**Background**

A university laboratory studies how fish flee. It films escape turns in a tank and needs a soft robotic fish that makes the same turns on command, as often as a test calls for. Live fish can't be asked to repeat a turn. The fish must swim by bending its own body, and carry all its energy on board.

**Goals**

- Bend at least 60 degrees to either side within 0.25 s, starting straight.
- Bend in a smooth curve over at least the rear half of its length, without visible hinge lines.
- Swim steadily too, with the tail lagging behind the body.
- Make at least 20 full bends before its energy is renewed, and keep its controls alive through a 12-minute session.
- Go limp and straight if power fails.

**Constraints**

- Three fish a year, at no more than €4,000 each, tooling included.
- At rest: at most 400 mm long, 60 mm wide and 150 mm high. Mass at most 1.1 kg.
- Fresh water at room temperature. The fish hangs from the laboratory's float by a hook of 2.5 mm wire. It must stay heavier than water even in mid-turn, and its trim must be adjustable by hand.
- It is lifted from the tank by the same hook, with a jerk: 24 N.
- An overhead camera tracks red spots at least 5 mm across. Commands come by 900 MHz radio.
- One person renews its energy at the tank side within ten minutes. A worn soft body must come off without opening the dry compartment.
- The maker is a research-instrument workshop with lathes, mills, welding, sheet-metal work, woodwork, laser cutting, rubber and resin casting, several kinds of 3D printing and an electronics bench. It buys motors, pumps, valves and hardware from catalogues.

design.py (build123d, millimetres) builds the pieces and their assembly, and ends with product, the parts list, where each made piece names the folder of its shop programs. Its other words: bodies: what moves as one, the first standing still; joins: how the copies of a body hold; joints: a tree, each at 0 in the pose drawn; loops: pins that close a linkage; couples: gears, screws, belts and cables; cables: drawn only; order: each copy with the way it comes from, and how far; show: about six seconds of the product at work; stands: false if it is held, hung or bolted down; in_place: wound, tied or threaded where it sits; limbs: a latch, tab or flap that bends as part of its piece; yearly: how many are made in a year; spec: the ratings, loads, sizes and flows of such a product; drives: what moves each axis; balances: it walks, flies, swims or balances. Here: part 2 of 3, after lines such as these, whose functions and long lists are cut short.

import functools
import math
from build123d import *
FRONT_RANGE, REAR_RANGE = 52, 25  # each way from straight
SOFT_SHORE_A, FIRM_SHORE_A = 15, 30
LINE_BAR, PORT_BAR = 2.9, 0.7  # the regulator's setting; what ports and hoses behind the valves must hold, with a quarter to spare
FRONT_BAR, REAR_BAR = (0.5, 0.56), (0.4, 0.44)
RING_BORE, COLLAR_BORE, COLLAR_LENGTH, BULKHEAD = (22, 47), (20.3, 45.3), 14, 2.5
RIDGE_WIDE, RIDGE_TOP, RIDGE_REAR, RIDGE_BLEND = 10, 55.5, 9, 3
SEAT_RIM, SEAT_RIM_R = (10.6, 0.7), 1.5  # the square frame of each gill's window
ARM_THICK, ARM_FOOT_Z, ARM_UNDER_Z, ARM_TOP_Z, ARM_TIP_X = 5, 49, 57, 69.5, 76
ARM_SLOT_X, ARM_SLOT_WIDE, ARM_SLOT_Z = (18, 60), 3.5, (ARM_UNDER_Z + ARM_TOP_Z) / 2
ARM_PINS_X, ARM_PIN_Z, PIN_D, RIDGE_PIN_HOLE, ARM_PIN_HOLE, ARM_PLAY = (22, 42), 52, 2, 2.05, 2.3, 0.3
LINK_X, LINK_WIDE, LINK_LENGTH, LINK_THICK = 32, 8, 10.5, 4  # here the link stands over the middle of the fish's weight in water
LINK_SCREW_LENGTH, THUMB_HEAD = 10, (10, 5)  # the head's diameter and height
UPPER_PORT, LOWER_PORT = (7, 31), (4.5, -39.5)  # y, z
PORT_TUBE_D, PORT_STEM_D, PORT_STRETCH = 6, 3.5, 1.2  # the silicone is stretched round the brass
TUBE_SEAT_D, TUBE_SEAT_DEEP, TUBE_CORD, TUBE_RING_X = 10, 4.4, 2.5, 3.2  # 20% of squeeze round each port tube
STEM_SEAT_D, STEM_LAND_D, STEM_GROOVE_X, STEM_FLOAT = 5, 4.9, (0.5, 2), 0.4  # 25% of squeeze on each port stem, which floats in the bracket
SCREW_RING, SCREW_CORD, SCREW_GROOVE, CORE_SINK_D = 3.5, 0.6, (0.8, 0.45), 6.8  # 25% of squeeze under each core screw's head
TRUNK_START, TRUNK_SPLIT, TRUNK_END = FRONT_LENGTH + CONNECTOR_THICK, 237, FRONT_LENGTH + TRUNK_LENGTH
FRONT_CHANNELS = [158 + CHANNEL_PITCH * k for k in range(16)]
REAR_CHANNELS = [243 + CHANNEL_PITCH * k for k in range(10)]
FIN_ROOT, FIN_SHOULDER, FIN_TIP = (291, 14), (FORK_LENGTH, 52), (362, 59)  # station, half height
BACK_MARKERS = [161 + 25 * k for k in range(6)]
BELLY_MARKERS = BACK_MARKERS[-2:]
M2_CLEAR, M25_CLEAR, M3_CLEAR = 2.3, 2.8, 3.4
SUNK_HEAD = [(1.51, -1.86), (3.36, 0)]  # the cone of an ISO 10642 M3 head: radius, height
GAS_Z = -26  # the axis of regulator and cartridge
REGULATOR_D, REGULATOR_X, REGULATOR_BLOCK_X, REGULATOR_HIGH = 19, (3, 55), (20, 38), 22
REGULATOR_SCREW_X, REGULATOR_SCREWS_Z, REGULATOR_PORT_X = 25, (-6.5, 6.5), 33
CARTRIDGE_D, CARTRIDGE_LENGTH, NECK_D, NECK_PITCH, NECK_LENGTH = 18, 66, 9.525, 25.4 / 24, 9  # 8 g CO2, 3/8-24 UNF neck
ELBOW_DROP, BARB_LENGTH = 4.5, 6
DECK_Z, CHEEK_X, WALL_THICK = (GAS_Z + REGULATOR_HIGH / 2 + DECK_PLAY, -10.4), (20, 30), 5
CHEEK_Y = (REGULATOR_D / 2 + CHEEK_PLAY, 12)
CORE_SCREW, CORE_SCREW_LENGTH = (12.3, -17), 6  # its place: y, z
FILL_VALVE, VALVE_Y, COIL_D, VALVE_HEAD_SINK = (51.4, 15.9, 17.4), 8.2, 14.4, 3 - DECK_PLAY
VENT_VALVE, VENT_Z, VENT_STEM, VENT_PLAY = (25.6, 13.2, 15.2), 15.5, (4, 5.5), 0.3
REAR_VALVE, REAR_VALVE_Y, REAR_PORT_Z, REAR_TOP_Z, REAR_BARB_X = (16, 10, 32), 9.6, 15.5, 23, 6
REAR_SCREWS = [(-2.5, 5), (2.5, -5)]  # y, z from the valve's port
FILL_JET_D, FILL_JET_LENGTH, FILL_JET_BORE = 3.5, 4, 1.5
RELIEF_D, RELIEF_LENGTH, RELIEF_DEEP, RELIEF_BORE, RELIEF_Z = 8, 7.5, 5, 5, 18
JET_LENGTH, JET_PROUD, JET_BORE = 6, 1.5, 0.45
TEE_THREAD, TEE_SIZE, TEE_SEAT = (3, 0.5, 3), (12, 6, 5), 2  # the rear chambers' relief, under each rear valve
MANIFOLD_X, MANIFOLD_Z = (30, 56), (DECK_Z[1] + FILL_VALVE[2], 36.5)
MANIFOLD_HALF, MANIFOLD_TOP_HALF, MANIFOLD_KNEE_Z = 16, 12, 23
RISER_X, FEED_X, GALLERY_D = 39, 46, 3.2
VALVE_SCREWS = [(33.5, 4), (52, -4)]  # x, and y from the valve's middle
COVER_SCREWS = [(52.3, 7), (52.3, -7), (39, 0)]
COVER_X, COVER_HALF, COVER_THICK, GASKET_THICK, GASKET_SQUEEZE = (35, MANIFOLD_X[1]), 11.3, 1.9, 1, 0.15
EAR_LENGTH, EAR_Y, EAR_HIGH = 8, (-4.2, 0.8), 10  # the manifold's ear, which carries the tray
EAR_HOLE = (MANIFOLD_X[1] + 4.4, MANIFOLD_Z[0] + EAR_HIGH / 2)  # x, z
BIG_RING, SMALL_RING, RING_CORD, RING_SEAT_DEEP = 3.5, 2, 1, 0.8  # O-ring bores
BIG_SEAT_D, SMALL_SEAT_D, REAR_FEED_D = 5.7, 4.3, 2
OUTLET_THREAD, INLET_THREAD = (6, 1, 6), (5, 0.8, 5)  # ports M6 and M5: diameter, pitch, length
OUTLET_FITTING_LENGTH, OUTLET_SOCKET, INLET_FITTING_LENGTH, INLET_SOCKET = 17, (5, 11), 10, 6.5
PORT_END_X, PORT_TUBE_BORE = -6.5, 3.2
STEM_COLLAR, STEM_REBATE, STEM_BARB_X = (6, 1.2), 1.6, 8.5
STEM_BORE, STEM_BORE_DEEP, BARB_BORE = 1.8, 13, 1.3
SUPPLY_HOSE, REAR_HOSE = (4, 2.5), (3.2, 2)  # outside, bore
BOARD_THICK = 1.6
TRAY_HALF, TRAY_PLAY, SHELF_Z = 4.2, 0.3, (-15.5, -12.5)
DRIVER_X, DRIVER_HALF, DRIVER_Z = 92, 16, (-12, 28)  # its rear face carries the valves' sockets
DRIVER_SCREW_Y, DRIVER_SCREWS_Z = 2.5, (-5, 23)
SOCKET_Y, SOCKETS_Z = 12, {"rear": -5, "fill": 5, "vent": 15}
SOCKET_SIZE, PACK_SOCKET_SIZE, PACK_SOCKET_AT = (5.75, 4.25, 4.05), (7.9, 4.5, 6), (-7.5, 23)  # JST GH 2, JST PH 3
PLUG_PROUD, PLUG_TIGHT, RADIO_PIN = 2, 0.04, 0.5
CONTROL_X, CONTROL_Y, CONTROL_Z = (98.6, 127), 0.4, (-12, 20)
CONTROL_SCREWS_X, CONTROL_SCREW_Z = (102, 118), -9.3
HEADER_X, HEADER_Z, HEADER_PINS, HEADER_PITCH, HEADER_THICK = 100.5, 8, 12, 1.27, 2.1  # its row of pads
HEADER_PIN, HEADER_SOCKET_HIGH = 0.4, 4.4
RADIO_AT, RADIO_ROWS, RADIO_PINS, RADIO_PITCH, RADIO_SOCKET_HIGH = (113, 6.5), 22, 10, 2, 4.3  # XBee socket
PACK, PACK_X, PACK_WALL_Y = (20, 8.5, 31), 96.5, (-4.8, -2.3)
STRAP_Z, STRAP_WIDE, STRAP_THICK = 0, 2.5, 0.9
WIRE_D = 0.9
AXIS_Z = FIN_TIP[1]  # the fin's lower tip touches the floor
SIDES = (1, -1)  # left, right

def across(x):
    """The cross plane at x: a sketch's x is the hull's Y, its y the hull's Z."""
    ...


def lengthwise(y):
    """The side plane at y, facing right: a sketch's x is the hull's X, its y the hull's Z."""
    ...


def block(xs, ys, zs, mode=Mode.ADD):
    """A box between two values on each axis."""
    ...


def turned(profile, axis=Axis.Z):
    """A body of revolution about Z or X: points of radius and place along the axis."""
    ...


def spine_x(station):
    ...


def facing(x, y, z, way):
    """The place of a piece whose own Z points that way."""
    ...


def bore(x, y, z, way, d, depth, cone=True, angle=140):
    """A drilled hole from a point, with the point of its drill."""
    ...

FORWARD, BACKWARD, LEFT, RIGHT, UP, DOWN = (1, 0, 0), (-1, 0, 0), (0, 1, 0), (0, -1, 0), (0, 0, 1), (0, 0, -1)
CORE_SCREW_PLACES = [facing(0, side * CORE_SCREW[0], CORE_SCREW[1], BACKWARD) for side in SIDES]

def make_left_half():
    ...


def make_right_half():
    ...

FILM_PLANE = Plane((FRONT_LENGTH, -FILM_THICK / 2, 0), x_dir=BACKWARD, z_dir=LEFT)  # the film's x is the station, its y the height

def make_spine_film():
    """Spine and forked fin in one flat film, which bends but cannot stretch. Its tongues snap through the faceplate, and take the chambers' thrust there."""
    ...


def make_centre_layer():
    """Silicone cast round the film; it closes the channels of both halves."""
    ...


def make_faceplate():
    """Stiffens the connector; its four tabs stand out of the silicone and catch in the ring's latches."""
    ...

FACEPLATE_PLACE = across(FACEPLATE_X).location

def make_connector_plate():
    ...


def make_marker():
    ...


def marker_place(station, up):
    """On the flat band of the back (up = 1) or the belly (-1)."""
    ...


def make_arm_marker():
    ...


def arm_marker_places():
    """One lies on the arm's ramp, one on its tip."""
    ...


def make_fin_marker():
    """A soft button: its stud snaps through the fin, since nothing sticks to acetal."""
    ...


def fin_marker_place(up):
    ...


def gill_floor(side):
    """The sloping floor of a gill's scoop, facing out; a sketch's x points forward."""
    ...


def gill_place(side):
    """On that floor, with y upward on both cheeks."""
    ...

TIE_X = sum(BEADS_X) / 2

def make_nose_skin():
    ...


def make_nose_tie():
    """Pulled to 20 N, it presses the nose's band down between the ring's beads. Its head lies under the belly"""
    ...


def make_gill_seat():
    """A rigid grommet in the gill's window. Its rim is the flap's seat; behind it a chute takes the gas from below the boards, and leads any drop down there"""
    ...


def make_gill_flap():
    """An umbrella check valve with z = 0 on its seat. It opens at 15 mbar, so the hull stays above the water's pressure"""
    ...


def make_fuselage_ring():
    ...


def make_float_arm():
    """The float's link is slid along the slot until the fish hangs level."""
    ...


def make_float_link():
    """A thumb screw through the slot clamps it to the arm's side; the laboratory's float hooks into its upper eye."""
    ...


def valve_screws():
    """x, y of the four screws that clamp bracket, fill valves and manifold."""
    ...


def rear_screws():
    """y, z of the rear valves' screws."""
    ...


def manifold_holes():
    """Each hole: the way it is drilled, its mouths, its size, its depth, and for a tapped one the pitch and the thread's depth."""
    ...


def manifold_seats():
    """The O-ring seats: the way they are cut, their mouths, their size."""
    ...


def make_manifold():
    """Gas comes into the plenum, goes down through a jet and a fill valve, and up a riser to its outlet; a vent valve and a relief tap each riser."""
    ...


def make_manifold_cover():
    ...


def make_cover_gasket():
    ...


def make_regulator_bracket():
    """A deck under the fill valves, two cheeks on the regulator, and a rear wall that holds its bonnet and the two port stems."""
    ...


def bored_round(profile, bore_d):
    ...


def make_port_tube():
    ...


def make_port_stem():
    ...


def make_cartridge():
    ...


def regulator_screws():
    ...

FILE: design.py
def make_regulator():
    """Spring bonnet, valve block and the piercing socket, on the X axis. The cap on its left is the line's relief."""
    (rear, front), r = REGULATOR_X, REGULATOR_D / 2
    with BuildPart() as regulator:
        add(turned([(0, rear), (r - 0.6, rear), (r - 0.1, rear + 0.5), (r - 0.1, front - 0.5), (r - 0.6, front), (0, front)], Axis.X))
        with BuildSketch(across(REGULATOR_BLOCK_X[0])):
            RectangleRounded(REGULATOR_D, REGULATOR_HIGH, 1.5)
        extrude(amount=REGULATOR_BLOCK_X[1] - REGULATOR_BLOCK_X[0])
        add(facing(REGULATOR_BLOCK_X[1] + 4, 0, 0, LEFT) * turned([(0, 0), (3, 0), (3, r + 2), (1, r + 2), (1, r), (0, r)]))
        bore(front, 0, 0, BACKWARD, NECK_D, NECK_LENGTH, cone=False)
        bore(front, 0, 0, BACKWARD, 2.5, front - REGULATOR_PORT_X + 1.5)
        bore(REGULATOR_PORT_X, 0, -REGULATOR_HIGH / 2, UP, INLET_THREAD[0], 6, cone=False)
        bore(REGULATOR_PORT_X, 0, -REGULATOR_HIGH / 2, UP, 2.4, REGULATOR_HIGH / 2)
        for x, y, z, side in regulator_screws():
            bore(x, y, z, (0, -side, 0), 3, 6.5, cone=False)
    return regulator.part


def barb(hose, start=0.0):
    """Along Z, a little over the hose's bore."""
    r = hose[1] / 2
    return turned([(0, start), (r + 0.02, start), (r + 0.02, BARB_LENGTH - 2), (r + 0.25, BARB_LENGTH - 2), (r, BARB_LENGTH), (0, BARB_LENGTH)])


def make_elbow():
    """M5 stud upward, barb forward, and a cap nut that clamps the hose on it."""
    with BuildPart() as elbow:
        block((-3.5, 3.5), (-3.5, 3.5), (-7.5, 0))
        fillet(elbow.edges().filter_by(Axis.Z), 1)
        Cylinder(INLET_THREAD[0] / 2, INLET_THREAD[2], align=(Align.CENTER, Align.CENTER, Align.MIN))
        add(facing(3.5, 0, -ELBOW_DROP, FORWARD) * barb(SUPPLY_HOSE))
        with BuildSketch(Plane((3.5, 0, -ELBOW_DROP), x_dir=UP, z_dir=FORWARD)):
            RegularPolygon(3, 6, major_radius=False)
            Circle(SUPPLY_HOSE[0] / 2, mode=Mode.SUBTRACT)
        extrude(amount=BARB_LENGTH)
        bore(0, 0, INLET_THREAD[2], DOWN, 2.5, INLET_THREAD[2] + ELBOW_DROP + 1)
        bore(3.5 + BARB_LENGTH, 0, -ELBOW_DROP, BACKWARD, 2, 3.5 + BARB_LENGTH)
    return elbow.part


def compression_fitting(thread, flats, length, socket_d, socket, bore_d):
    """Its thread points down from z = 0; a hexagon, a neck, and the nut that closes the ferrule on the tube."""
    with BuildPart() as fitting:
        add(turned([(0, -thread[2]), (thread[0] / 2, -thread[2]), (thread[0] / 2, 0), (flats / 2 - 1, 0), (flats / 2 - 1, length), (0, length)]))
        for start, high in ((0, 0.25 * length), (0.42 * length, 0.52 * length)):
            with BuildSketch(Plane.XY.offset(start)):
                RegularPolygon(flats / 2, 6, major_radius=False)
            extrude(amount=high)
        bore(0, 0, length, DOWN, socket_d, socket, cone=False)
        bore(0, 0, length, DOWN, bore_d, length + thread[2], cone=False)
    return fitting.part


def make_outlet_fitting():
    return compression_fitting(OUTLET_THREAD, 10, OUTLET_FITTING_LENGTH, *OUTLET_SOCKET, PORT_TUBE_BORE)


def make_inlet_fitting():
    return compression_fitting(INLET_THREAD, 8, INLET_FITTING_LENGTH, SUPPLY_HOSE[0], INLET_SOCKET, SUPPLY_HOSE[1])


def make_fill_valve():
    """Brass body with both ports upward, and the coil in its yoke behind. Drawn open; z = 0 is its underside."""
    length, wide, high = FILL_VALVE
    front, body = MANIFOLD_X[1] - 0.6, MANIFOLD_X[0]
    with BuildPart() as valve:
        block((front - length, front), (-wide / 2, wide / 2), (0, high))
        block((front - length + 1.5, body - 1.5), (-wide, wide), (1.2, high - 1.2), Mode.SUBTRACT)
        add(Pos(0, 0, high / 2) * turned([(0, front - length + 1), (COIL_D / 2, front - length + 1), (COIL_D / 2, body - 1), (0, body - 1)], Axis.X))
        for x in (RISER_X, FEED_X):
            bore(x, 0, high, DOWN, GALLERY_D, 7, cone=False)
        block((RISER_X - 2, FEED_X + 2), (-2, 2), (high - 9, high - 6), Mode.SUBTRACT)
        for x, y in VALVE_SCREWS:
            bore(x, y, 0, UP, M25_CLEAR, high, cone=False)
    return valve.part


def make_vent_valve():
    """Its stem, with its own seal, points forward from x = 0, and it vents from its back, which stands in the ring's cradle. Drawn shut."""
    (length, wide, high), (stem_d, stem) = VENT_VALVE, VENT_STEM
    with BuildPart() as valve:
        block((-length, 0), (-wide / 2, wide / 2), (-high / 2, high / 2))
        block((-length + 1.2, -1.2), (-wide / 2 + 1.2, wide / 2 - 1.2), (high / 2 - 1.5, high), Mode.SUBTRACT)
        add(turned([(0, 0), (stem_d / 2 + 0.04, 0), (stem_d / 2 + 0.04, stem - 1), (stem_d / 2 - 0.5, stem), (0, stem)], Axis.X))
        bore(stem, 0, 0, BACKWARD, 2.4, stem + 4)
        bore(-length, 0, 0, FORWARD, 3, 6)
        for x, z in ((-4, 4), (-length + 4, -4)):
            bore(x, wide / 2, z, RIGHT, 1.6, wide, cone=False)
    return valve.part


def make_rear_valve():
    """Supply port on its back at the origin, M3 outlet below, vent on top. Drawn filling."""
    (deep, wide, high), top = REAR_VALVE, REAR_TOP_Z - REAR_PORT_Z
    with BuildPart() as valve:
        block((0, deep), (-wide / 2, wide / 2), (-top, top))
        block((0.5, deep), (-wide / 2, wide / 2), (top - high, -top))
        fillet(valve.edges().filter_by(Axis.Z).group_by(Axis.Z)[0], 1.2)
        bore(0, 0, 0, FORWARD, REAR_FEED_D + 0.1, REAR_BARB_X + 1)
        bore(REAR_BARB_X, 0, top - high, UP, BARB_BORE, high - top)
        bore(REAR_BARB_X, 0, top - high, UP, TEE_THREAD[0], TEE_THREAD[2] + 1, cone=False)
        bore(deep / 2, 2, top, DOWN, 1.6, 2)
        for y, z in REAR_SCREWS:
            bore(0, y, z, FORWARD, M2_CLEAR - 0.1, deep, cone=False)
    return valve.part


def make_rear_jet():
    """Meters a rear valve's gas. Its end stands out of the manifold, keeps the O-ring in place and pilots the valve."""
    r = REAR_FEED_D / 2 + 0.01
    with BuildPart() as jet:
        add(bored_round([(r - 0.2, JET_PROUD - JET_LENGTH), (r, JET_PROUD - JET_LENGTH + 0.4), (r, JET_PROUD - 0.4), (r - 0.2, JET_PROUD)], JET_BORE))
        bore(0, 0, JET_PROUD - JET_LENGTH, UP, 1.2, JET_LENGTH - 1.5)
    return jet.part


def make_fill_jet():
    """Meters a fill valve's gas. It is pressed into the feed from below, flush with the floor of the O-ring's seat, which is z = 0."""
    r = FILL_JET_D / 2 + 0.015
    with BuildPart() as jet:
        add(bored_round([(r, 0), (r, FILL_JET_LENGTH - 0.8), (r - 0.2, FILL_JET_LENGTH)], FILL_JET_BORE))
        bore(0, 0, FILL_JET_LENGTH, DOWN, 2.2, FILL_JET_LENGTH - 2)
    return jet.part


def make_front_relief():
    """A cartridge that is pressed into the manifold's side, with its inlet at z = 0. Drawn shut."""
    r = RELIEF_D / 2 + 0.015
    with BuildPart() as valve:
        add(turned([(0, 0), (r - 0.3, 0), (r, 0.8), (r, RELIEF_LENGTH - 0.5), (r - 0.5, RELIEF_LENGTH), (0, RELIEF_LENGTH)]))
        bore(0, 0, 0, UP, RELIEF_BORE, 2)
        bore(0, 0, RELIEF_LENGTH, DOWN, RELIEF_BORE + 1, 3, cone=False)
    return valve.part


def make_rear_relief():
    """A tee: its stud goes up into the rear valve, its barb points down, and its branch blows off forward. Drawn shut."""
    length, wide, high = TEE_SIZE
    with BuildPart() as tee:
        block((-wide / 2, length - wide / 2), (-wide / 2, wide / 2), (-high, 0))
        fillet(tee.edges().filter_by(Axis.Z), 1)
        Cylinder(TEE_THREAD[0] / 2, TEE_THREAD[2], align=(Align.CENTER, Align.CENTER, Align.MIN))
        add(facing(0, 0, -high, DOWN) * barb(REAR_HOSE))
        bore(0, 0, TEE_THREAD[2], DOWN, BARB_BORE, TEE_THREAD[2] + high + BARB_LENGTH, cone=False)
        bore(0, 0, -high / 2, FORWARD, TEE_SEAT, 3)
        bore(length - wide / 2, 0, -high / 2, BACKWARD, 2.5, 3, cone=False)
    return tee.part


def tee_place(side):
    return Pos(MANIFOLD_X[1] + REAR_BARB_X, side * REAR_VALVE_Y, REAR_TOP_Z - REAR_VALVE[2])


def hose(size, radius, corners):
    """Straight runs between corners, each rounded to the bend radius."""
    corners, edges = [Vector(c) for c in corners], []
    here = corners[0]
    for before, corner, after in zip(corners, corners[1:], corners[2:]):
        way_in, way_out = (corner - before).normalized(), (after - corner).normalized()
        lead = radius * math.tan(math.radians(way_in.get_angle(way_out)) / 2)
        edges += [Edge.make_line(here, corner - way_in * lead), Edge.make_tangent_arc(corner - way_in * lead, way_in, corner + way_out * lead)]
        here = corner + way_out * lead
    edges.append(Edge.make_line(here, corners[-1]))
    with BuildPart() as tube:
        with BuildSketch(Plane(corners[0], z_dir=corners[1] - corners[0])):
            Circle(size[0] / 2)
            Circle(size[1] / 2, mode=Mode.SUBTRACT)
        sweep(path=Wire(edges))
    return tube.part


ELBOW_PLACE = Pos(REGULATOR_PORT_X, 0, GAS_Z - REGULATOR_HIGH / 2)


def make_supply_hose():
    """From under the regulator, round the cartridge, up to the manifold."""
    start = (ELBOW_PLACE * Pos(3.5, 0, -ELBOW_DROP)).position
    end = (MANIFOLD_X[1] + INLET_FITTING_LENGTH - INLET_SOCKET, 0, UPPER_PORT[1])
    return hose(SUPPLY_HOSE, 10, [start, (68, 0, start.Z), (79, 14.6, -29), (79, 7, -10), (80, 7, 16), (80, 0, end[2]), end])


def rear_hose(side):
    start = (tee_place(side) * Pos(0, 0, -TEE_SIZE[2])).position
    end = (STEM_BARB_X, side * LOWER_PORT[0], LOWER_PORT[1])
    points = [(start.X, REAR_VALVE_Y, -22.2), (61.5, 12.6, -31), (52, 6.5, end[2]), (27, 6.5, end[2]), (19, LOWER_PORT[0], end[2])]
    return hose(REAR_HOSE, 10, [start, *((x, side * y, z) for x, y, z in points), end])


def make_left_hose():
    return rear_hose(1)


def make_right_hose():
    return rear_hose(-1)


# ================================================================ electrics
TRAY_SCREW_PLACE = facing(EAR_HOLE[0], TRAY_HALF, EAR_HOLE[1], LEFT)
DRIVER_PLACE = Plane((DRIVER_X + BOARD_THICK, 0, 0), x_dir=RIGHT, z_dir=BACKWARD).location  # a board's y is the hull's Z
CONTROL_PLACE = Plane((0, CONTROL_Y, 0), x_dir=BACKWARD, z_dir=LEFT).location


@functools.cache
def make_electronics_tray():
    """A spine that straddles the manifold's ear, a post for the driver board, and a shelf with a wall between the control board and the pack."""
    front, (ear_bottom, ear_top), post = MANIFOLD_X[1], (MANIFOLD_Z[0], MANIFOLD_Z[0] + EAR_HIGH), (DRIVER_X - 8.5, DRIVER_X - 4)
    with BuildPart() as tray:
        with BuildSketch(lengthwise(0)):
            Polygon((front, ear_bottom - 4), (front + 9, ear_bottom - 4), (post[0] - 8, SHELF_Z[0]), (post[1], SHELF_Z[0]), (post[1], DRIVER_SCREWS_Z[1] + 2),
                    (post[0], DRIVER_SCREWS_Z[1] + 2), (post[0], 12), (front + 12, ear_top + 4), (front, ear_top + 4), align=None)
        extrude(amount=TRAY_HALF, both=True)
        block((front, front + EAR_LENGTH + TRAY_PLAY), (-TRAY_HALF, EAR_Y[1]), (ear_bottom - TRAY_PLAY, ear_top + TRAY_PLAY), Mode.SUBTRACT)
        with Locations(TRAY_SCREW_PLACE):
            CounterSinkHole(M3_CLEAR / 2, 3.4, TRAY_HALF - EAR_Y[1], 90)
        with BuildSketch(Plane.XY.offset(SHELF_Z[0])):
            Polygon((post[0] - 2, TRAY_HALF), (post[0] - 2, -TRAY_HALF), (post[1] + 2, -13), (PACK_X + PACK[0] - 1, -13), (PACK_X + PACK[0] + 6, -4),
                    (PACK_X + PACK[0] + 6, TRAY_HALF), align=None)
        extrude(amount=SHELF_Z[1] - SHELF_Z[0], dir=UP)
        block((PACK_X, PACK_X + PACK[0]), PACK_WALL_Y, (SHELF_Z[1], SHELF_Z[1] + PACK[2]))
        block((RADIO_AT[0] - 2, RADIO_AT[0] + 2), (PACK_WALL_Y[0], CONTROL_Y), (RADIO_AT[1] + 5, RADIO_AT[1] + 8))  # backs the board when the radio is pushed in
        for z in DRIVER_SCREWS_Z:
            add(Pos(0, DRIVER_SCREW_Y, z) * turned([(0, post[0]), (3, post[0]), (3, DRIVER_X), (0, DRIVER_X)], Axis.X))
            bore(DRIVER_X, DRIVER_SCREW_Y, z, BACKWARD, 3, 5, cone=False)
        for x in CONTROL_SCREWS_X:
            block((x - 3.2, x + 3.2), (PACK_WALL_Y[0], CONTROL_Y), (SHELF_Z[1], CONTROL_SCREW_Z + 3))
            bore(x, CONTROL_Y, CONTROL_SCREW_Z, RIGHT, 3, 3.5, cone=False)
    return tray.part


def driver_outline():
    """Corners and screw holes, in the board's own plane."""
    side = [(DRIVER_HALF, DRIVER_Z[0]), (DRIVER_HALF, DRIVER_Z[1] - 5), (DRIVER_HALF - 3, DRIVER_Z[1])]
    return [*side, *((-x, y) for x, y in side[::-1])], [(-DRIVER_SCREW_Y, z) for z in DRIVER_SCREWS_Z]


def control_outline():
    (rear, front), (low, high) = CONTROL_X, CONTROL_Z
    return [(-rear, low), (-rear, high), (3 - front, high), (-front, high - 3), (-front, low + 3), (3 - front, low)], [(-x, CONTROL_SCREW_Z) for x in CONTROL_SCREWS_X]


def bare_board(corners, holes):
    with BuildPart() as board:
        with BuildSketch():
            Polygon(*corners, align=None)
            with Locations(*holes):
                Circle(1.1, mode=Mode.SUBTRACT)
        extrude(amount=BOARD_THICK, dir=UP)
    return board.part


def make_driver_board():
    return bare_board(*driver_outline())


def make_control_board():
    return bare_board(*control_outline())


def plug_body(size, tight=0.0):
    """A keyed plug's housing, standing in its socket."""
    with BuildPart() as plug:
        with Locations((0, 0, 1)):
            Box(size[0] - 1.4 + tight, size[1] - 1.6 + tight, size[2] - 1 + PLUG_PROUD, align=(Align.CENTER, Align.CENTER, Align.MIN))
            with Locations((0, size[1] / 2 - 0.8)):
                Box(1.2 + tight, 0.8 + tight, size[2] - 1 + PLUG_PROUD, align=(Align.CENTER, Align.CENTER, Align.MIN))
    return plug.part


def socket_body(size):
    with BuildPart() as socket:
        Box(*size, align=(Align.CENTER, Align.CENTER, Align.MIN))
        add(plug_body(size), mode=Mode.SUBTRACT)
    return socket.part


def make_valve_socket():
    return socket_body(SOCKET_SIZE)


def make_valve_plug():
    return plug_body(SOCKET_SIZE, PLUG_TIGHT)


def make_pack_socket():
    return socket_body(PACK_SOCKET_SIZE)


def make_pack_plug():
    return plug_body(PACK_SOCKET_SIZE, PLUG_TIGHT)


HEADER_PLACE = across(DRIVER_X + BOARD_THICK).location * Pos(CONTROL_Y + BOARD_THICK + HEADER_THICK / 2, HEADER_Z)


def header_pins(size):
    with BuildSketch() as pins:
        with GridLocations(0, HEADER_PITCH, 1, HEADER_PINS):
            Rectangle(size, size)
    return pins.sketch


def make_board_socket():
    """Stands on the driver board's front face."""
    with BuildPart() as socket:
        Box(HEADER_THICK, HEADER_PINS * HEADER_PITCH + 0.4, HEADER_SOCKET_HIGH, align=(Align.CENTER, Align.CENTER, Align.MIN))
        extrude(Pos(0, 0, 0.8) * header_pins(HEADER_PIN - PLUG_TIGHT), amount=HEADER_SOCKET_HIGH, mode=Mode.SUBTRACT)
    return socket.part


def make_board_header():
    """A right-angle header on the control board, plugged into that socket."""
    with BuildPart() as header:
        block((-HEADER_THICK / 2, HEADER_THICK / 2), (-HEADER_PINS * HEADER_PITCH / 2, HEADER_PINS * HEADER_PITCH / 2),
              (HEADER_SOCKET_HIGH, HEADER_X + 0.3 - DRIVER_X - BOARD_THICK))
        extrude(Pos(0, 0, HEADER_SOCKET_HIGH - 3) * header_pins(HEADER_PIN), amount=3)
    return header.part


def radio_pins(row):
    return [(RADIO_PITCH * (k - (RADIO_PINS - 1) / 2), row) for k in range(RADIO_PINS)]


def make_radio_socket():
    with BuildPart() as socket:
        Box(RADIO_PINS * RADIO_PITCH + 0.4, 2.2, RADIO_SOCKET_HIGH, align=(Align.CENTER, Align.CENTER, Align.MIN))
        with BuildSketch(Plane.XY.offset(1)):
            with Locations(*radio_pins(0)):
                Rectangle(RADIO_PIN - PLUG_TIGHT, RADIO_PIN - PLUG_TIGHT)
        extrude(amount=RADIO_SOCKET_HIGH, mode=Mode.SUBTRACT)
    return socket.part


def make_radio():
    """XBee-PRO outline, 24.4 x 32.9, with its screening can and a coiled antenna; z = 0 lies on the sockets."""
    side = [(15, 12.2), (-11.3, 12.2), (-17.9, 5.5)]
    with BuildPart() as radio:
        with BuildSketch():
            Polygon(*side, *((x, -y) for x, y in side[::-1]), align=None)
        extrude(amount=0.8, dir=UP)
        block((-9, 13), (-9, 9), (0.8, 2.8))
        add(facing(-13, -5, 1.7, LEFT) * turned([(0, 0), (1.1, 0), (1.1, 10), (0, 10)]))
        with BuildSketch():
            with Locations(*radio_pins(RADIO_ROWS / 2), *radio_pins(-RADIO_ROWS / 2)):
                Rectangle(RADIO_PIN, RADIO_PIN)
        extrude(amount=-3)
    return radio.part


def make_battery_pack():
    with BuildPart() as pack:
        Box(*PACK, align=(Align.MIN, Align.MAX, Align.MIN))
        fillet(pack.edges().filter_by(Axis.Z), 1.5)
    return pack.part


def make_pack_strap():
    """A cable tie round the pack and the tray's wall."""
    wide, deep = PACK[0], PACK[1] + PACK_WALL_Y[1] - PACK_WALL_Y[0]
    with BuildPart() as strap:
        with BuildSketch():
            with Locations((wide / 2, -deep / 2)):
                RectangleRounded(wide + 2 * STRAP_THICK, deep + 2 * STRAP_THICK, STRAP_THICK)
                Rectangle(wide, deep, mode=Mode.SUBTRACT)
        extrude(amount=STRAP_WIDE / 2, both=True)
        block((wide + STRAP_THICK / 2, wide + 4), (-deep / 2 - 2, -deep / 2 + 2), (-2.2, 2.2))
    return strap.part


# ================================================================ standard parts
def screw(d, length, head, socket):
    """head: its outline, from the bearing face up; socket: the size of the key."""
    top = head[-1][1]
    with BuildPart() as piece:
        add(turned([(0, -length), (0.38 * d, -length), (d / 2, 0.12 * d - length), (d / 2, head[0][1]), *head, (0, top)]))
        with BuildSketch(Plane.XY.offset(top)):
            RegularPolygon(socket / 2, 6, major_radius=False)
        extrude(amount=-0.4 * d, mode=Mode.SUBTRACT)
    return piece.part


def cap_screw(d, length):
    r, key = {2: (1.9, 1.5), 2.5: (2.25, 2)}[d]
    return screw(d, length, [(r, 0), (r, 0.9 * d), (r - 0.2, d)], key)


def button_screw(d, length):
    r, high, key = {2.5: (2.35, 1.4, 1.5), 3: (2.85, 1.65, 2)}[d]
    return screw(d, length, [(r, 0), (r, 0.15 * high), (0.9 * r, 0.45 * high), (0.7 * r, 0.8 * high), (0.45 * r, high)], key)


def countersunk_screw(length):
    return screw(3, length, SUNK_HEAD, 2)


def make_valve_screw():
    return cap_screw(2.5, 25)


def make_rear_valve_screw():
    return cap_screw(2, 20)


def make_board_screw():
    return cap_screw(2, 4)


def make_cover_screw():
    return button_screw(2.5, 6)


def make_regulator_screw():
    return button_screw(3, 8)


def make_link_screw():
    """A thumb screw, drawn without its knurl."""
    (head_d, high), length = THUMB_HEAD, LINK_SCREW_LENGTH
    with BuildPart() as piece:
        add(turned([(0, -length), (1.14, -length), (1.5, 0.36 - length), (1.5, 0), (head_d / 2, 0), (head_d / 2, high), (0, high)]))
    return piece.part


def screw_ring_middle():
    """Radius and height of the O-ring in a sealing screw's head; it lies on the floor of a groove in the cone."""
    r = (SCREW_RING + SCREW_CORD) / 2
    return r, r - SUNK_HEAD[-1][0] + (SCREW_GROOVE[1] - SCREW_CORD / 2) / math.sin(math.radians(45))


def make_core_screw():
    """A sealing screw, sold with its O-ring."""
    with BuildPart() as piece:
        add(countersunk_screw(CORE_SCREW_LENGTH))
        with BuildSketch(Plane.XZ):
            with Locations(screw_ring_middle()):
                Rectangle(SCREW_GROOVE[0], SCREW_CORD, rotation=45)
        revolve(axis=Axis.Z, mode=Mode.SUBTRACT)
    return piece.part


def make_core_screw_ring():
    return o_ring(SCREW_RING, SCREW_CORD)


def make_tray_screw():
    return countersunk_screw(8)


def make_link_insert():
    return bored_round([(2, -4), (2, 0)], 3)


def make_core_insert():
    return bored_round([(2, -4), (2, 0)], 3)


def make_board_insert():
    return bored_round([(1.5, -3), (1.5, 0)], 2)


def make_arm_pin():
    r = PIN_D / 2
    with BuildPart() as pin:
        add(turned([(0, 0), (r - 0.2, 0), (r, 0.2), (r, RIDGE_WIDE - 0.2), (r - 0.2, RIDGE_WIDE), (0, RIDGE_WIDE)]))
    return pin.part


def o_ring(bore_d, cord=RING_CORD):
    with BuildPart() as ring:
        Torus((bore_d + cord) / 2, cord / 2)
    return ring.part


def make_fill_o_ring():
    return o_ring(BIG_RING)


def make_rear_o_ring():
    return o_ring(SMALL_RING)


def make_tube_o_ring():
    return o_ring(PORT_TUBE_D, TUBE_CORD)


def make_stem_o_ring():
    return o_ring(PORT_STEM_D)


# ================================================================ assembly
HULL = Pos(0, 0, AXIS_Z)
VALVE_SOCKETS = [(kind, side) for kind in SOCKETS_Z for side in SIDES]
SOCKET_PLACES = [DRIVER_PLACE * Pos(-side * SOCKET_Y, SOCKETS_Z[kind], BOARD_THICK) for kind, side in VALVE_SOCKETS]
PACK_SOCKET_PLACE = DRIVER_PLACE * Pos(-PACK_SOCKET_AT[0], PACK_SOCKET_AT[1], 0) * Rot(0, 180, 0)
RADIO_PLACE = CONTROL_PLACE * Pos(-RADIO_AT[0], RADIO_AT[1], BOARD_THICK)


def copies(piece, places):
    return [HULL * place * piece for place in places]


def seat_places(size):
    """An O-ring lies on the floor of its seat, and stands proud by its squeeze."""
    way, mouths, _ = manifold_seats()[size]
    return [facing(*mouth, way) * Pos(0, 0, RING_SEAT_DEEP - RING_CORD / 2) for mouth in mouths]


if __name__ == "__main__":
    marker, fin_marker, board_screw, board_insert = make_marker(), make_fin_marker(), make_board_screw(), make_board_insert()
    cover_z = MANIFOLD_Z[1] + GASKET_THICK - GASKET_SQUEEZE
    driver_seats = [facing(DRIVER_X, DRIVER_SCREW_Y, z, FORWARD) for z in DRIVER_SCREWS_Z]
    control_seats = [facing(x, CONTROL_Y, CONTROL_SCREW_Z, LEFT) for x in CONTROL_SCREWS_X]
    assembly = Compound(children=[
        HULL * make_fuselage_ring(),  # Fuselage ring-1
        HULL * make_nose_skin(),  # Nose skin-1
        HULL * across(TIE_X).location * make_nose_tie(),  # Nose tie-1
        *copies(make_gill_seat(), [gill_place(side) for side in SIDES]),  # Gill seat
        *copies(make_gill_flap(), [gill_place(side) * Pos(0, 0, SEAT_RIM[1]) for side in SIDES]),  # Gill flap
        HULL * lengthwise(ARM_THICK / 2).location * make_float_arm(),  # Float arm-1
        *copies(make_arm_pin(), [facing(x, RIDGE_WIDE / 2, ARM_PIN_Z, RIGHT) for x in ARM_PINS_X]),  # Arm pin
        HULL * lengthwise(-ARM_THICK / 2).location * Pos(LINK_X, ARM_SLOT_Z) * make_float_link(),  # Float link-1
        HULL * facing(LINK_X, ARM_THICK / 2, ARM_SLOT_Z, LEFT) * make_link_screw(),  # Link screw-1
        HULL * facing(LINK_X, -ARM_THICK / 2, ARM_SLOT_Z, LEFT) * make_link_insert(),  # Link insert-1
        *copies(make_arm_marker(), arm_marker_places()),  # Arm marker
        HULL * make_connector_plate(),  # Connector plate-1
        HULL * FACEPLATE_PLACE * make_faceplate(),  # Faceplate-1
        HULL * make_left_half(),  # Left half-1
        HULL * make_right_half(),  # Right half-1
        HULL * make_centre_layer(),  # Centre layer-1

        HULL * FILM_PLANE.location * make_spine_film(),  # Spine film-1
        *copies(marker, [marker_place(s, 1) for s in BACK_MARKERS]),  # Back marker
        *copies(marker, [marker_place(s, -1) for s in BELLY_MARKERS]),  # Belly marker
        HULL * fin_marker_place(1) * fin_marker,  # Upper fin marker-1
        HULL * fin_marker_place(-1) * fin_marker,  # Lower fin marker-1
        HULL * make_manifold(),  # Manifold-1
        HULL * Pos(0, 0, MANIFOLD_Z[1]) * make_cover_gasket(),  # Cover gasket-1
        HULL * Pos(0, 0, cover_z) * make_manifold_cover(),  # Manifold cover-1
        *copies(make_cover_screw(), [Pos(x, y, cover_z + COVER_THICK) for x, y in COVER_SCREWS]),  # Cover screw
        HULL * facing(MANIFOLD_X[1], 0, UPPER_PORT[1], FORWARD) * make_inlet_fitting(),  # Inlet fitting-1
        *copies(make_outlet_fitting(), [facing(MANIFOLD_X[0], side * UPPER_PORT[0], UPPER_PORT[1], BACKWARD) for side in SIDES]),  # Outlet fitting
        *copies(make_port_tube(), [facing(PORT_END_X, side * UPPER_PORT[0], UPPER_PORT[1], FORWARD) for side in SIDES]),  # Port tube
        *copies(make_tube_o_ring(), [facing(TUBE_RING_X, side * UPPER_PORT[0], UPPER_PORT[1], FORWARD) for side in SIDES]),  # Tube O-ring
        *copies(make_fill_jet(), [Pos(mouth) * Pos(0, 0, RING_SEAT_DEEP) for mouth in manifold_holes()["fill jet"][1]]),  # Fill jet
        *copies(make_fill_o_ring(), seat_places("big")),  # Fill O-ring
        *copies(make_fill_valve(), [Pos(0, side * VALVE_Y, DECK_Z[1]) for side in SIDES]),  # Fill valve
        *copies(make_vent_valve(), [Pos(MANIFOLD_X[0], side * VALVE_Y, VENT_Z) for side in SIDES]),  # Vent valve
        *copies(make_front_relief(), [facing(RISER_X, side * (MANIFOLD_HALF - RELIEF_DEEP), RELIEF_Z, (0, side, 0)) for side in SIDES]),  # Front relief
        *copies(make_rear_jet(), [facing(*mouth, FORWARD) for mouth in manifold_holes()["rear feed"][1]]),  # Rear jet
        *copies(make_rear_relief(), [tee_place(side) for side in SIDES]),  # Rear relief
        *copies(make_rear_o_ring(), seat_places("small")),  # Rear O-ring
        *copies(make_rear_valve(), [Pos(MANIFOLD_X[1], side * REAR_VALVE_Y, REAR_PORT_Z) for side in SIDES]),  # Rear valve
        *copies(make_rear_valve_screw(), [facing(MANIFOLD_X[1] + REAR_VALVE[0], y, z, FORWARD) for y, z in rear_screws()]),  # Rear valve screw
        HULL * make_regulator_bracket(),  # Regulator bracket-1
        *copies(make_valve_screw(), [facing(x, y, DECK_Z[0] + VALVE_HEAD_SINK, DOWN) for x, y in valve_screws()]),  # Valve screw
        *copies(make_core_insert(), [Pos(BULKHEAD, 0, 0) * place for place in CORE_SCREW_PLACES]),  # Core insert
        *copies(make_core_screw(), CORE_SCREW_PLACES),  # Core screw
        *copies(make_core_screw_ring(), [place * Pos(0, 0, screw_ring_middle()[1]) for place in CORE_SCREW_PLACES]),  # Core screw ring
        *copies(make_port_stem(), [facing(PORT_END_X, side * LOWER_PORT[0], LOWER_PORT[1], FORWARD) for side in SIDES]),  # Port stem
        *copies(make_stem_o_ring(), [facing(sum(STEM_GROOVE_X) / 2, side * LOWER_PORT[0], LOWER_PORT[1], FORWARD) for side in SIDES]),  # Stem O-ring
        HULL * Pos(0, 0, GAS_Z) * make_regulator(),  # Regulator-1
        *copies(make_regulator_screw(), [facing(x, side * CHEEK_Y[1], GAS_Z + z, (0, side, 0)) for x, y, z, side in regulator_screws()]),  # Regulator screw
        HULL * ELBOW_PLACE * make_elbow(),  # Elbow-1
        HULL * facing(REGULATOR_X[1] - NECK_LENGTH, 0, GAS_Z, FORWARD) * make_cartridge(),  # Cartridge-1
        HULL * make_supply_hose(),  # Supply hose-1
        HULL * make_left_hose(),  # Left hose-1
        HULL * make_right_hose(),  # Right hose-1
        HULL * make_electronics_tray(),  # Electronics tray-1
        HULL * TRAY_SCREW_PLACE * make_tray_screw(),  # Tray screw-1
        *copies(board_insert, driver_seats + control_seats),  # Board insert
        *copies(board_screw, [seat * Pos(0, 0, BOARD_THICK) for seat in driver_seats + control_seats]),  # Board screw
        HULL * DRIVER_PLACE * make_driver_board(),  # Driver board-1
        *copies(make_valve_socket(), SOCKET_PLACES),  # Valve socket
        *copies(make_valve_plug(), SOCKET_PLACES),  # Valve plug
        HULL * PACK_SOCKET_PLACE * make_pack_socket(),  # Pack socket-1
        HULL * PACK_SOCKET_PLACE * make_pack_plug(),  # Pack plug-1
        HULL * CONTROL_PLACE * make_control_board(),  # Control board-1
        HULL * HEADER_PLACE * make_board_socket(),  # Board socket-1
        HULL * HEADER_PLACE * make_board_header(),  # Board header-1
        *copies(make_radio_socket(), [RADIO_PLACE * Pos(0, up * RADIO_ROWS / 2) for up in (1, -1)]),  # Radio socket
        HULL * RADIO_PLACE * Pos(0, 0, RADIO_SOCKET_HIGH) * make_radio(),  # Radio-1
        HULL * Pos(PACK_X, PACK_WALL_Y[0], SHELF_Z[1]) * make_battery_pack(),  # Battery pack-1
        HULL * Pos(PACK_X, PACK_WALL_Y[1], STRAP_Z) * make_pack_strap(),  # Pack strap-1
    ])


# ================================================================ product
def at(x, y, z):
    return [x, y, z + AXIS_Z]


def each(name, count):
    return [f"{name}-{k + 1}" for k in range(count)]


def made(folder, material, finish, **more):
    return {"folder": folder, "material": material, "finish": finish, **more}


def cast(folder, shore_a, finish):
    return made(folder, "silicone", finish, shore_a=shore_a)


def bought(name, material, finish, grams, **more):
    return {"bought": name, "material": material, "finish": finish, "grams": grams, **more}


def stainless(name):
    return {"bought": name, "material": "stainless steel 316", "finish": "stainless steel"}


def thread(male, d, pitch, start, way, length):
    return {"male": male, "d": d, "pitch": pitch, "from": list(start), "to": [a + b * length for a, b in zip(start, way)]}


def put(names, way=None, travel=30):
    return {"put": [names] if isinstance(names, str) else names, **({"from": list(way), "travel": travel} if way else {})}


FIN_MARKERS = ["Upper fin marker-1", "Lower fin marker-1"]
LAYERS = {"trunk": "Centre layer-1", "left": "Left half-1", "right": "Right half-1", "film": "Spine film-1"}
BONDED = ("left", "right", "film")  # to the centre layer
FRONT_AXIS, REAR_AXIS = (TRUNK_START + TRUNK_SPLIT) / 2, (TRUNK_SPLIT + TRUNK_END) / 2  # each zone bends evenly, as about a hinge at its middle


def bend(station, reach):
    return {"at": at(spine_x(station), 0, 0), "axis": list(UP), "range": [-reach, reach]}


def front_bend(layer):
    return {"name": f"front {layer}", "type": "hinge", "on": "head", "moves": f"front {layer}", **bend(FRONT_AXIS, FRONT_RANGE), "flexes": LAYERS[layer]}


def rear_bend(layer):
    """All of a layer that lies behind the rear axis, with the markers on it."""
    r, stations = FIN_TIP[1] + 1, (REAR_AXIS, FIN_TIP[0] + 1)
    low, high = sorted(stations if layer == "film" else map(spine_x, stations))
    return {"name": f"rear {layer}", "of": LAYERS[layer], "box": [[low, -r, -r], [high, r, r]], **bend(REAR_AXIS, REAR_RANGE),
            "with": {"trunk": ["Back marker-6", "Belly marker-2"], "film": FIN_MARKERS}.get(layer, [])}


def rear_valve_steps(k, side):
    """With its relief screwed in, the valve is brought in front of its jet, and pushed square on to the O-ring."""
    return [{"group": f"rear valve {k}", "steps": [put(f"Rear valve-{k}"), put(f"Rear relief-{k}", DOWN, 8)]},
            {"put": [f"@rear valve {k}"], "path": [[5, 0, 0], [0, side * 20, 0]]}]


def gill_steps(k, side):
    """The flap's stem is drawn through its seat; the seat goes into the nose, and is pushed out through the window."""
    out = gill_floor(side).z_dir
    return [{"group": f"gill {k}", "steps": [put(f"Gill seat-{k}"), put(f"Gill flap-{k}", out, 5)]},
            {"put": [f"@gill {k}"], "path": [list(out * -8), [-55, 0, 0]]}]


def wire(colour, *points):
    return {"d": WIRE_D, "finish": f"{colour} plastic", "through": [["head", at(*point), list(way)] for point, way in points]}


def valve_leads(kind, side):
    """The red and the black lead of a valve, from its coil along the flank of the core to its plug."""
    leads, plug_x = [], DRIVER_X - SOCKET_SIZE[2] - PLUG_PROUD
    for colour, k in (("red", 1), ("black", -1)):
        z, up, end = SOCKETS_Z[kind], 0.6 * k, ((plug_x, side * SOCKET_Y + 0.625 * k, SOCKETS_Z[kind]), FORWARD)
        if kind == "rear":
            points = [((MANIFOLD_X[1] + REAR_VALVE[0], side * SOCKET_Y + 0.625 * k, z), FORWARD), end]
        else:
            coil_y, coil_z = {"fill": (VALVE_Y + COIL_D / 2, DECK_Z[1] + FILL_VALVE[2] / 2), "vent": (VALVE_Y + VENT_VALVE[1] / 2, VENT_Z - 4)}[kind]
            points = [((14, side * coil_y, coil_z + up), (0.6, 0.8 * side, 0)), ((23, side * 18.3, coil_z + up), FORWARD),
                      ((68, side * 18.3, z - 2 + up), FORWARD), ((77, side * 15.2, z - 1 + up), (0.85, -0.5 * side, 0.1)), end]
        leads.append(wire(colour, *points))
    return leads


def pack_leads():
    """Plus, thermistor and minus."""
    top, plug_x = SHELF_Z[1] + PACK[2], DRIVER_X + BOARD_THICK + PACK_SOCKET_SIZE[2] + PLUG_PROUD
    return [wire(colour, ((PACK_X + 11, PACK_SOCKET_AT[0] + y, top), UP), ((plug_x, PACK_SOCKET_AT[0] + y, PACK_SOCKET_AT[1]), BACKWARD))
            for colour, y in (("red", -2), ("white", 0), ("black", 2))]


def gas_flow(bar, start, end, size):
    return {"of": "CO2", "bar": bar, "in": at(*start), "out": at(*end), "bore": size}


def gas_flows(side):
    """The line as far as each jet; then each chamber's way from its valve to its last channel."""
    regulator, valve_top, rear_port = (REGULATOR_PORT_X, 0, GAS_Z - 4), MANIFOLD_Z[0] - 3, (side * REAR_VALVE_Y, REAR_PORT_Z)
    front, rear = ((spine_x(group[-1]), side * 2.5, 0) for group in (FRONT_CHANNELS, REAR_CHANNELS))
    return [gas_flow(LINE_BAR, regulator, (FEED_X, side * VALVE_Y, MANIFOLD_Z[0] + FILL_JET_LENGTH + 2), 2),
            gas_flow(LINE_BAR, regulator, (FEED_X, side * VALVE_Y, valve_top), FILL_JET_BORE - 0.1),
            gas_flow(LINE_BAR, regulator, (MANIFOLD_X[1] - JET_LENGTH, *rear_port), 1.2),
            gas_flow(PORT_BAR, (RISER_X, side * VALVE_Y, valve_top), front, 2),
            gas_flow(PORT_BAR, (MANIFOLD_X[1] + JET_PROUD + 2, *rear_port), rear, BARB_BORE - 0.1)]


GREEN, RED, BLUE, RED_PLASTIC = "#b2d6bb rubber", "#e02a30 rubber", "#3c4a96 rubber", "#e02a30 plastic"
SEALING_SCREW = "sealing screw M3x6, countersunk with hexagon socket, with a silicone O-ring under its head"


def stroke(front, rear, seconds):
    return {"move": {"front trunk": front, "rear trunk": rear}, "seconds": seconds}


def torques(bars, moment):
    """Rated where the relief opens, peak where it passes its jet's whole flow."""
    return dict(zip(("rated", "peak"), (round(bar * moment / 1e4, 3) for bar in bars)))


FRONT_MOMENT, REAR_MOMENT = 6750, 1260  # mm3: a channel's area times its distance from the spine, averaged over the zone
PULSE, VENTING = 0.16, 0.4  # seconds
SWIMMING = [stroke(*key, PULSE) for key in ((30, 0), (0, 22), (-30, 0), (0, -22))]
ESCAPES = [key for way in (-1, 1) for key in (stroke(48 * way, 22 * way, 1.1 * PULSE), stroke(-48 * way, -22 * way, 2.2 * PULSE), stroke(0, 0, VENTING))]


product = {
    "name": "Soft robotic fish",
    "yearly": 3,  # a laboratory's prototype
    "balances": True,
    "stands": False,  # it hangs in the water from a float
    "pieces": {
        "Fuselage ring": made("fuselage_ring", "PA12", "#2b2829 paint"),
        "Nose skin": cast("nose_skin", FIRM_SHORE_A, "#d3e8d6 rubber"),
        "Gill seat": made("gill_seat", "resin", "#e6eee4 plastic"),
        "Float arm": made("float_arm", "PA12", "#3a3c3e plastic"),
        "Float link": made("float_link", "ABS", "black plastic"),
        "Arm marker": made("arm_marker", "ABS", RED_PLASTIC),
        "Connector plate": cast("connector_plate", FIRM_SHORE_A, "#c4e0ca rubber"),
        "Faceplate": made("faceplate", "stainless steel 316", "stainless steel"),
        "Left half": cast("left_half", SOFT_SHORE_A, GREEN),
        "Right half": cast("right_half", SOFT_SHORE_A, GREEN),
        "Centre layer": cast("centre_layer", SOFT_SHORE_A, "#8fb89c rubber"),
        "Spine film": made("spine_film", "acetal (POM)", "#fbf6f2 plastic", flexible=True),
        "Back marker": cast("marker", FIRM_SHORE_A, RED),
        "Belly marker": cast("marker", FIRM_SHORE_A, BLUE),
        "Upper fin marker": cast("fin_marker", FIRM_SHORE_A, RED),
        "Lower fin marker": cast("fin_marker", FIRM_SHORE_A, BLUE),
        "Manifold": made("manifold", "brass C360", "nickel"),
        "Manifold cover": made("manifold_cover", "stainless steel 316", "stainless steel"),
        "Cover gasket": made("cover_gasket", "rubber NBR", "black rubber"),
        "Regulator bracket": made("regulator_bracket", "PA12", "black plastic"),
        "Port tube": made("port_tube", "brass C360", "brass"),
        "Port stem": made("port_stem", "brass C360", "brass"),
        "Electronics tray": made("electronics_tray", "PA12", "black plastic"),
        "Driver board": made("driver_board", "FR4", "green plastic"),
        "Control board": made("control_board", "FR4", "green plastic"),
        "Cartridge": bought("CO2 cartridge 8 g, 3/8-24 UNF", "mild steel S235", "zinc steel", 33, threads=[thread(True, NECK_D, NECK_PITCH, (0, 0, 0), UP, NECK_LENGTH)]),
        "Regulator": bought("piercing pressure regulator for CO2, 60 bar to 2.9 bar, with relief valve at 4.5 bar", "stainless steel 303", "stainless steel", 85, threads=[
            thread(False, NECK_D, NECK_PITCH, (REGULATOR_X[1], 0, 0), BACKWARD, NECK_LENGTH),
            thread(False, *INLET_THREAD[:2], (REGULATOR_PORT_X, 0, -REGULATOR_HIGH / 2), UP, 6),
            *(thread(False, 3, 0.5, (x, y, z), (0, -side, 0), 6.5) for x, y, z, side in regulator_screws())]),
        "Fill valve": bought("proportional solenoid valve 2/2, normally closed, 8 bar, 3.2 mm, 6 V 2.2 W", "brass C360", "#c9c23c paint", 69.5),
        "Vent valve": bought("solenoid exhaust valve 2/2, normally open, 1 bar, stem with seal, 6 V 0.7 W", "PBT-GF30", "#3048b0 plastic", 7.7),
        "Rear valve": bought("solenoid valve 3/2, normally closed, 7 bar, 6 V 0.5 W", "PBT-GF30", "light grey plastic", 10.7,
                             threads=[thread(False, *TEE_THREAD[:2], (REAR_BARB_X, 0, REAR_TOP_Z - REAR_PORT_Z - REAR_VALVE[2]), UP, TEE_THREAD[2] + 1)]),
        "Front relief": bought("press-in relief valve 8 mm, 5 mm seat, opens at 0.5 bar, passes 50 l/min at 0.53 bar, body 8 bar",
                               "stainless steel 303", "stainless steel", 1.7),
        "Rear relief": bought("adjustable relief valve tee M3 with barb for 2 mm hose, with sealing ring, 2 mm seat, opens at 0.4 bar, passes 5 l/min at 0.42 bar, body 8 bar",
                              "brass C360", "brass", 2.5, threads=[thread(True, *TEE_THREAD[:2], (0, 0, 0), UP, TEE_THREAD[2])]),
        "Fill jet": bought("press-in orifice 3.5 x 4, bore 1.5 mm", "stainless steel 303", "stainless steel", 0.2),
        "Rear jet": bought("press-in orifice 2 x 6, bore 0.45 mm", "stainless steel 303", "stainless steel", 0.1),
        "Gill flap": bought("umbrella check valve 9.5 mm, opens at 15 mbar", "silicone", "#e6eee4 rubber", 0.07),
        "Nose tie": bought("cable tie 2.5 x 300", "PA6", "#b4cdb6 plastic", 0.8),
        "Outlet fitting": bought("compression fitting M6 for 5 mm tube, with sealing ring", "brass C360", "brass", 9,
                                 threads=[thread(True, *OUTLET_THREAD[:2], (0, 0, 0), DOWN, OUTLET_THREAD[2])]),
        "Inlet fitting": bought("compression fitting M5 for 4 mm hose, with sealing ring", "brass C360", "brass", 4,
                                threads=[thread(True, *INLET_THREAD[:2], (0, 0, 0), DOWN, INLET_THREAD[2])]),
        "Elbow": bought("adjustable elbow M5 with barb and cap nut for 4 x 2.5 hose, with sealing ring", "brass C360", "brass", 3,
                        threads=[thread(True, *INLET_THREAD[:2], (0, 0, 0), UP, INLET_THREAD[2])]),
        "Supply hose": bought("polyurethane hose 4 x 2.5, 10 bar", "TPU", "#c9a24a plastic", 1.2, tube=SUPPLY_HOSE[0]),
        "Left hose": bought("polyurethane hose 3.2 x 2, 10 bar", "TPU", "grey plastic", 0.4, tube=REAR_HOSE[0]),
        "Right hose": bought("polyurethane hose 3.2 x 2, 10 bar", "TPU", "grey plastic", 0.4, tube=REAR_HOSE[0]),
        "Battery pack": bought("lithium polymer battery 2S 7.4 V 180 mAh 15C, two 402030 cells, with protection, balancer and thermistor", "PP", "silver paint", 11),
        "Pack strap": bought("cable tie 2.5 x 100", "PA6", "black plastic", 0.3),
        "Radio": bought("radio module XBee-PRO 900 MHz, 3.3 V", "FR4", "#28489c plastic", 5),
        "Radio socket": bought("socket strip 1 x 10, 2 mm", "PBT-GF30", "black plastic", 0.3),
        "Board socket": bought("socket strip 1 x 12, 1.27 mm", "PBT-GF30", "black plastic", 0.3),
        "Board header": bought("right-angle pin header 1 x 12, 1.27 mm", "PBT-GF30", "black plastic", 0.3),
        "Valve socket": bought("JST GH socket BM02B-GHS-TBT, 1 A", "PA6", "#efe9d8 plastic", 0.15),
        "Valve plug": bought("JST GH plug GHR-02V-S, 1 A", "PBT-GF30", "white plastic", 0.05),
        "Pack socket": bought("JST PH socket B3B-PH-K, 2 A", "PA6", "#efe9d8 plastic", 0.2),
        "Pack plug": bought("JST PH plug PHR-3, 2 A", "PA6", RED_PLASTIC, 0.1),
        "Fill O-ring": {"bought": "ORING 3.5x1"},
        "Rear O-ring": {"bought": "ORING 2x1"},
        "Tube O-ring": {"bought": "ORING 6x2.5"},
        "Stem O-ring": {"bought": "ORING 3.5x1"},
        "Valve screw": stainless("ISO4762 M2.5x25"),
        "Rear valve screw": stainless("ISO4762 M2x20"),
        "Board screw": stainless("ISO4762 M2x4"),
        "Cover screw": stainless("ISO7380 M2.5x6"),
        "Regulator screw": stainless("ISO7380 M3x8"),
        "Link screw": bought("thumb screw M3x10, knurled head 10 x 5", "stainless steel 303", "stainless steel", 3.6,
                             threads=[thread(True, 3, 0.5, (0, 0, 0), DOWN, LINK_SCREW_LENGTH)]),
        "Link insert": {"bought": "INSERT M3x4"},
        "Core screw": bought(SEALING_SCREW, "stainless steel 316", "stainless steel", 0.45,
                             threads=[thread(True, 3, 0.5, (0, 0, SUNK_HEAD[0][1]), DOWN, CORE_SCREW_LENGTH + SUNK_HEAD[0][1])]),
        "Core screw ring": bought(SEALING_SCREW, "silicone", RED, 0.01),
        "Tray screw": stainless("ISO10642 M3x8"),
        "Arm pin": stainless("ISO2338 2x10"),
        "Core insert": {"bought": "INSERT M3x4"},
        "Board insert": {"bought": "INSERT M2x3"},
    },
    "bodies": {
        "head": ["Fuselage ring-1"],
        "front trunk": ["Centre layer-1", *each("Back marker", 6)[2:], *each("Belly marker", 2)],
        "front left": ["Left half-1"],
        "front right": ["Right half-1"],
        "front film": ["Spine film-1", *FIN_MARKERS],
    },
    "joins": [
        ["Nose skin-1", "Fuselage ring-1", "snap"],  # it is stretched over two beads; for a new cartridge the tie is snipped and the nose peeled off
        ["Nose tie-1", "Nose skin-1", "tie"],
        *([seat, "Nose skin-1", "snap"] for seat in each("Gill seat", 2)),
        *([flap, seat, "snap"] for flap, seat in zip(each("Gill flap", 2), each("Gill seat", 2))),
        *([pin, "Fuselage ring-1", "glue"] for pin in each("Arm pin", 2)),
        *([marker, "Float arm-1", "glue"] for marker in each("Arm marker", 2)),
        ["Faceplate-1", "Fuselage ring-1", "snap"],
        ["Connector plate-1", "Faceplate-1", "overmould"],
        # the silicone seals on these, and slides off them by hand once the latches are lifted
        *([port, "Connector plate-1", "press"] for port in each("Port tube", 2) + each("Port stem", 2)),
        ["Centre layer-1", "Spine film-1", "overmould"], ["Spine film-1", "Faceplate-1", "snap"],
        *([layer_name, "Connector plate-1", "glue"] for layer_name in ("Left half-1", "Right half-1", "Centre layer-1")),
        *([half, "Centre layer-1", "glue"] for half in ("Left half-1", "Right half-1")),
        # each marker is bonded across both halves and the centre layer; one of the three is named
        *([marker, "Centre layer-1", "glue"] for marker in each("Back marker", 6) + each("Belly marker", 2)),
        *([marker, "Spine film-1", "snap"] for marker in FIN_MARKERS),
        # a nut closes each fitting on its tube, and undoes again
        *([tube, fitting, "crimp"] for tube, fitting in zip(each("Port tube", 2), each("Outlet fitting", 2))),
        *(["Supply hose-1", fitting, "crimp"] for fitting in ("Inlet fitting-1", "Elbow-1")),
        # the stem's own seal grips in the bore, and the ring's cradle keeps the valve in
        *([valve, "Manifold-1", "press"] for valve in each("Vent valve", 2)),
        *([insert, "Manifold-1", "press"] for insert in each("Front relief", 2) + each("Fill jet", 2) + each("Rear jet", 2)),
        # the inserts are knurled, and are melted in
        *([insert, "Regulator bracket-1", "press"] for insert in each("Core insert", 2)),
        ["Link insert-1", "Float link-1", "press"],
        *([insert, "Electronics tray-1", "press"] for insert in each("Board insert", 4)),
        # the rear hoses are pushed over barbs
        *([line, f"{end}-{k}", "press"] for k, line in ((1, "Left hose-1"), (2, "Right hose-1")) for end in ("Rear relief", "Port stem")),
        *([socket, "Driver board-1", "solder"] for socket in [*each("Valve socket", 6), "Pack socket-1", "Board socket-1"]),
        *([socket, "Control board-1", "solder"] for socket in [*each("Radio socket", 2), "Board header-1"]),
        # plugs hold by their latches and pins by their spring contacts, and all come out by hand
        *([plug, socket, "press"] for plug, socket in zip([*each("Valve plug", 6), "Pack plug-1"], [*each("Valve socket", 6), "Pack socket-1"])),
        *(["Radio-1", socket, "press"] for socket in each("Radio socket", 2)), ["Board header-1", "Board socket-1", "press"],
        ["Pack strap-1", "Battery pack-1", "tie"], ["Pack strap-1", "Electronics tray-1", "tie"],
    ],
    # The trunk is one bonded whole with two axes in a row: the front zone carries the rear one, and that carries the fin. Each of its four layers
    # bends on both. The couples and loops are the bonds between the layers; nothing is geared or pinned
    "joints": [front_bend(layer) for layer in LAYERS],
    "limbs": [rear_bend(layer) for layer in LAYERS],
    "couples": [{"follows": f"front {layer}", "drive": "front trunk", "ratio": 1, "between": [LAYERS[layer], LAYERS["trunk"]]} for layer in BONDED],
    "loops": [{"between": [f"rear {layer}", "rear trunk"], "at": at(spine_x(TRUNK_END), 0, 0), "axis": list(UP)} for layer in BONDED],
    "drives": [
        {"joint": "front trunk", "by": ["Connector plate-1", "Centre layer-1"], **torques(FRONT_BAR, FRONT_MOMENT), "speed": 280},
        {"joint": "rear trunk", "by": ["Centre layer-1", "rear trunk"], **torques(REAR_BAR, REAR_MOMENT), "speed": 150},
    ],
    # Rails: the pack gives 7.4 V and up to 2.7 A, through its plug, a 2 A fuse and a MOSFET that a bistable reed switch holds on. One pole of the
    #   operator's magnet, passed by the left cheek, closes the reed; the other opens it, and it stays open: the fill valves shut, all four chambers vent,
    #   and nothing draws current. The control board's step-down converter makes 3.3 V, 0.25 A, for processor and radio. Both boards are varnished.
    # Rear valves: 0.08 A each, switched by Q1 and Q2; leads to J1 and J2. Fill valves: 0.37 A each, Q3 and Q4, with a current shunt
    #   each; leads to J3 and J4. Vent valves: 0.12 A each, Q5 and Q6; leads to J5 and J6. Pulses give the 6 V coils their mean current.
    # The header takes power, six gate signals, both shunts and the thermistor between the boards. No wire enters the trunk.
    "cables": [*(lead for kind, side in VALVE_SOCKETS for lead in valve_leads(kind, side)), *pack_leads()],
    # Screws go in with a weak threadlocker at 0.1 N m, M3 at 0.2, which the nylon under their heads bears, but the link's dry and by hand; the cover's are turned a third
    # of a turn past contact. The bulkhead's O-rings go in with silicone grease. With the nose peeled off, cartridge, pack, radio, boards and plugs lie open; the trunk comes off by its
    # four latches, and the core then slides out after two screws.
    "order": [
        put("Fuselage ring-1"), put("Float arm-1", UP), put(each("Arm pin", 2), LEFT, 12), put(each("Arm marker", 2), UP, 10),
        {"group": "link", "steps": [put("Float link-1"), put("Link insert-1", LEFT, 8)]},
        put("@link", RIGHT, 10), put("Link screw-1", LEFT, 15),
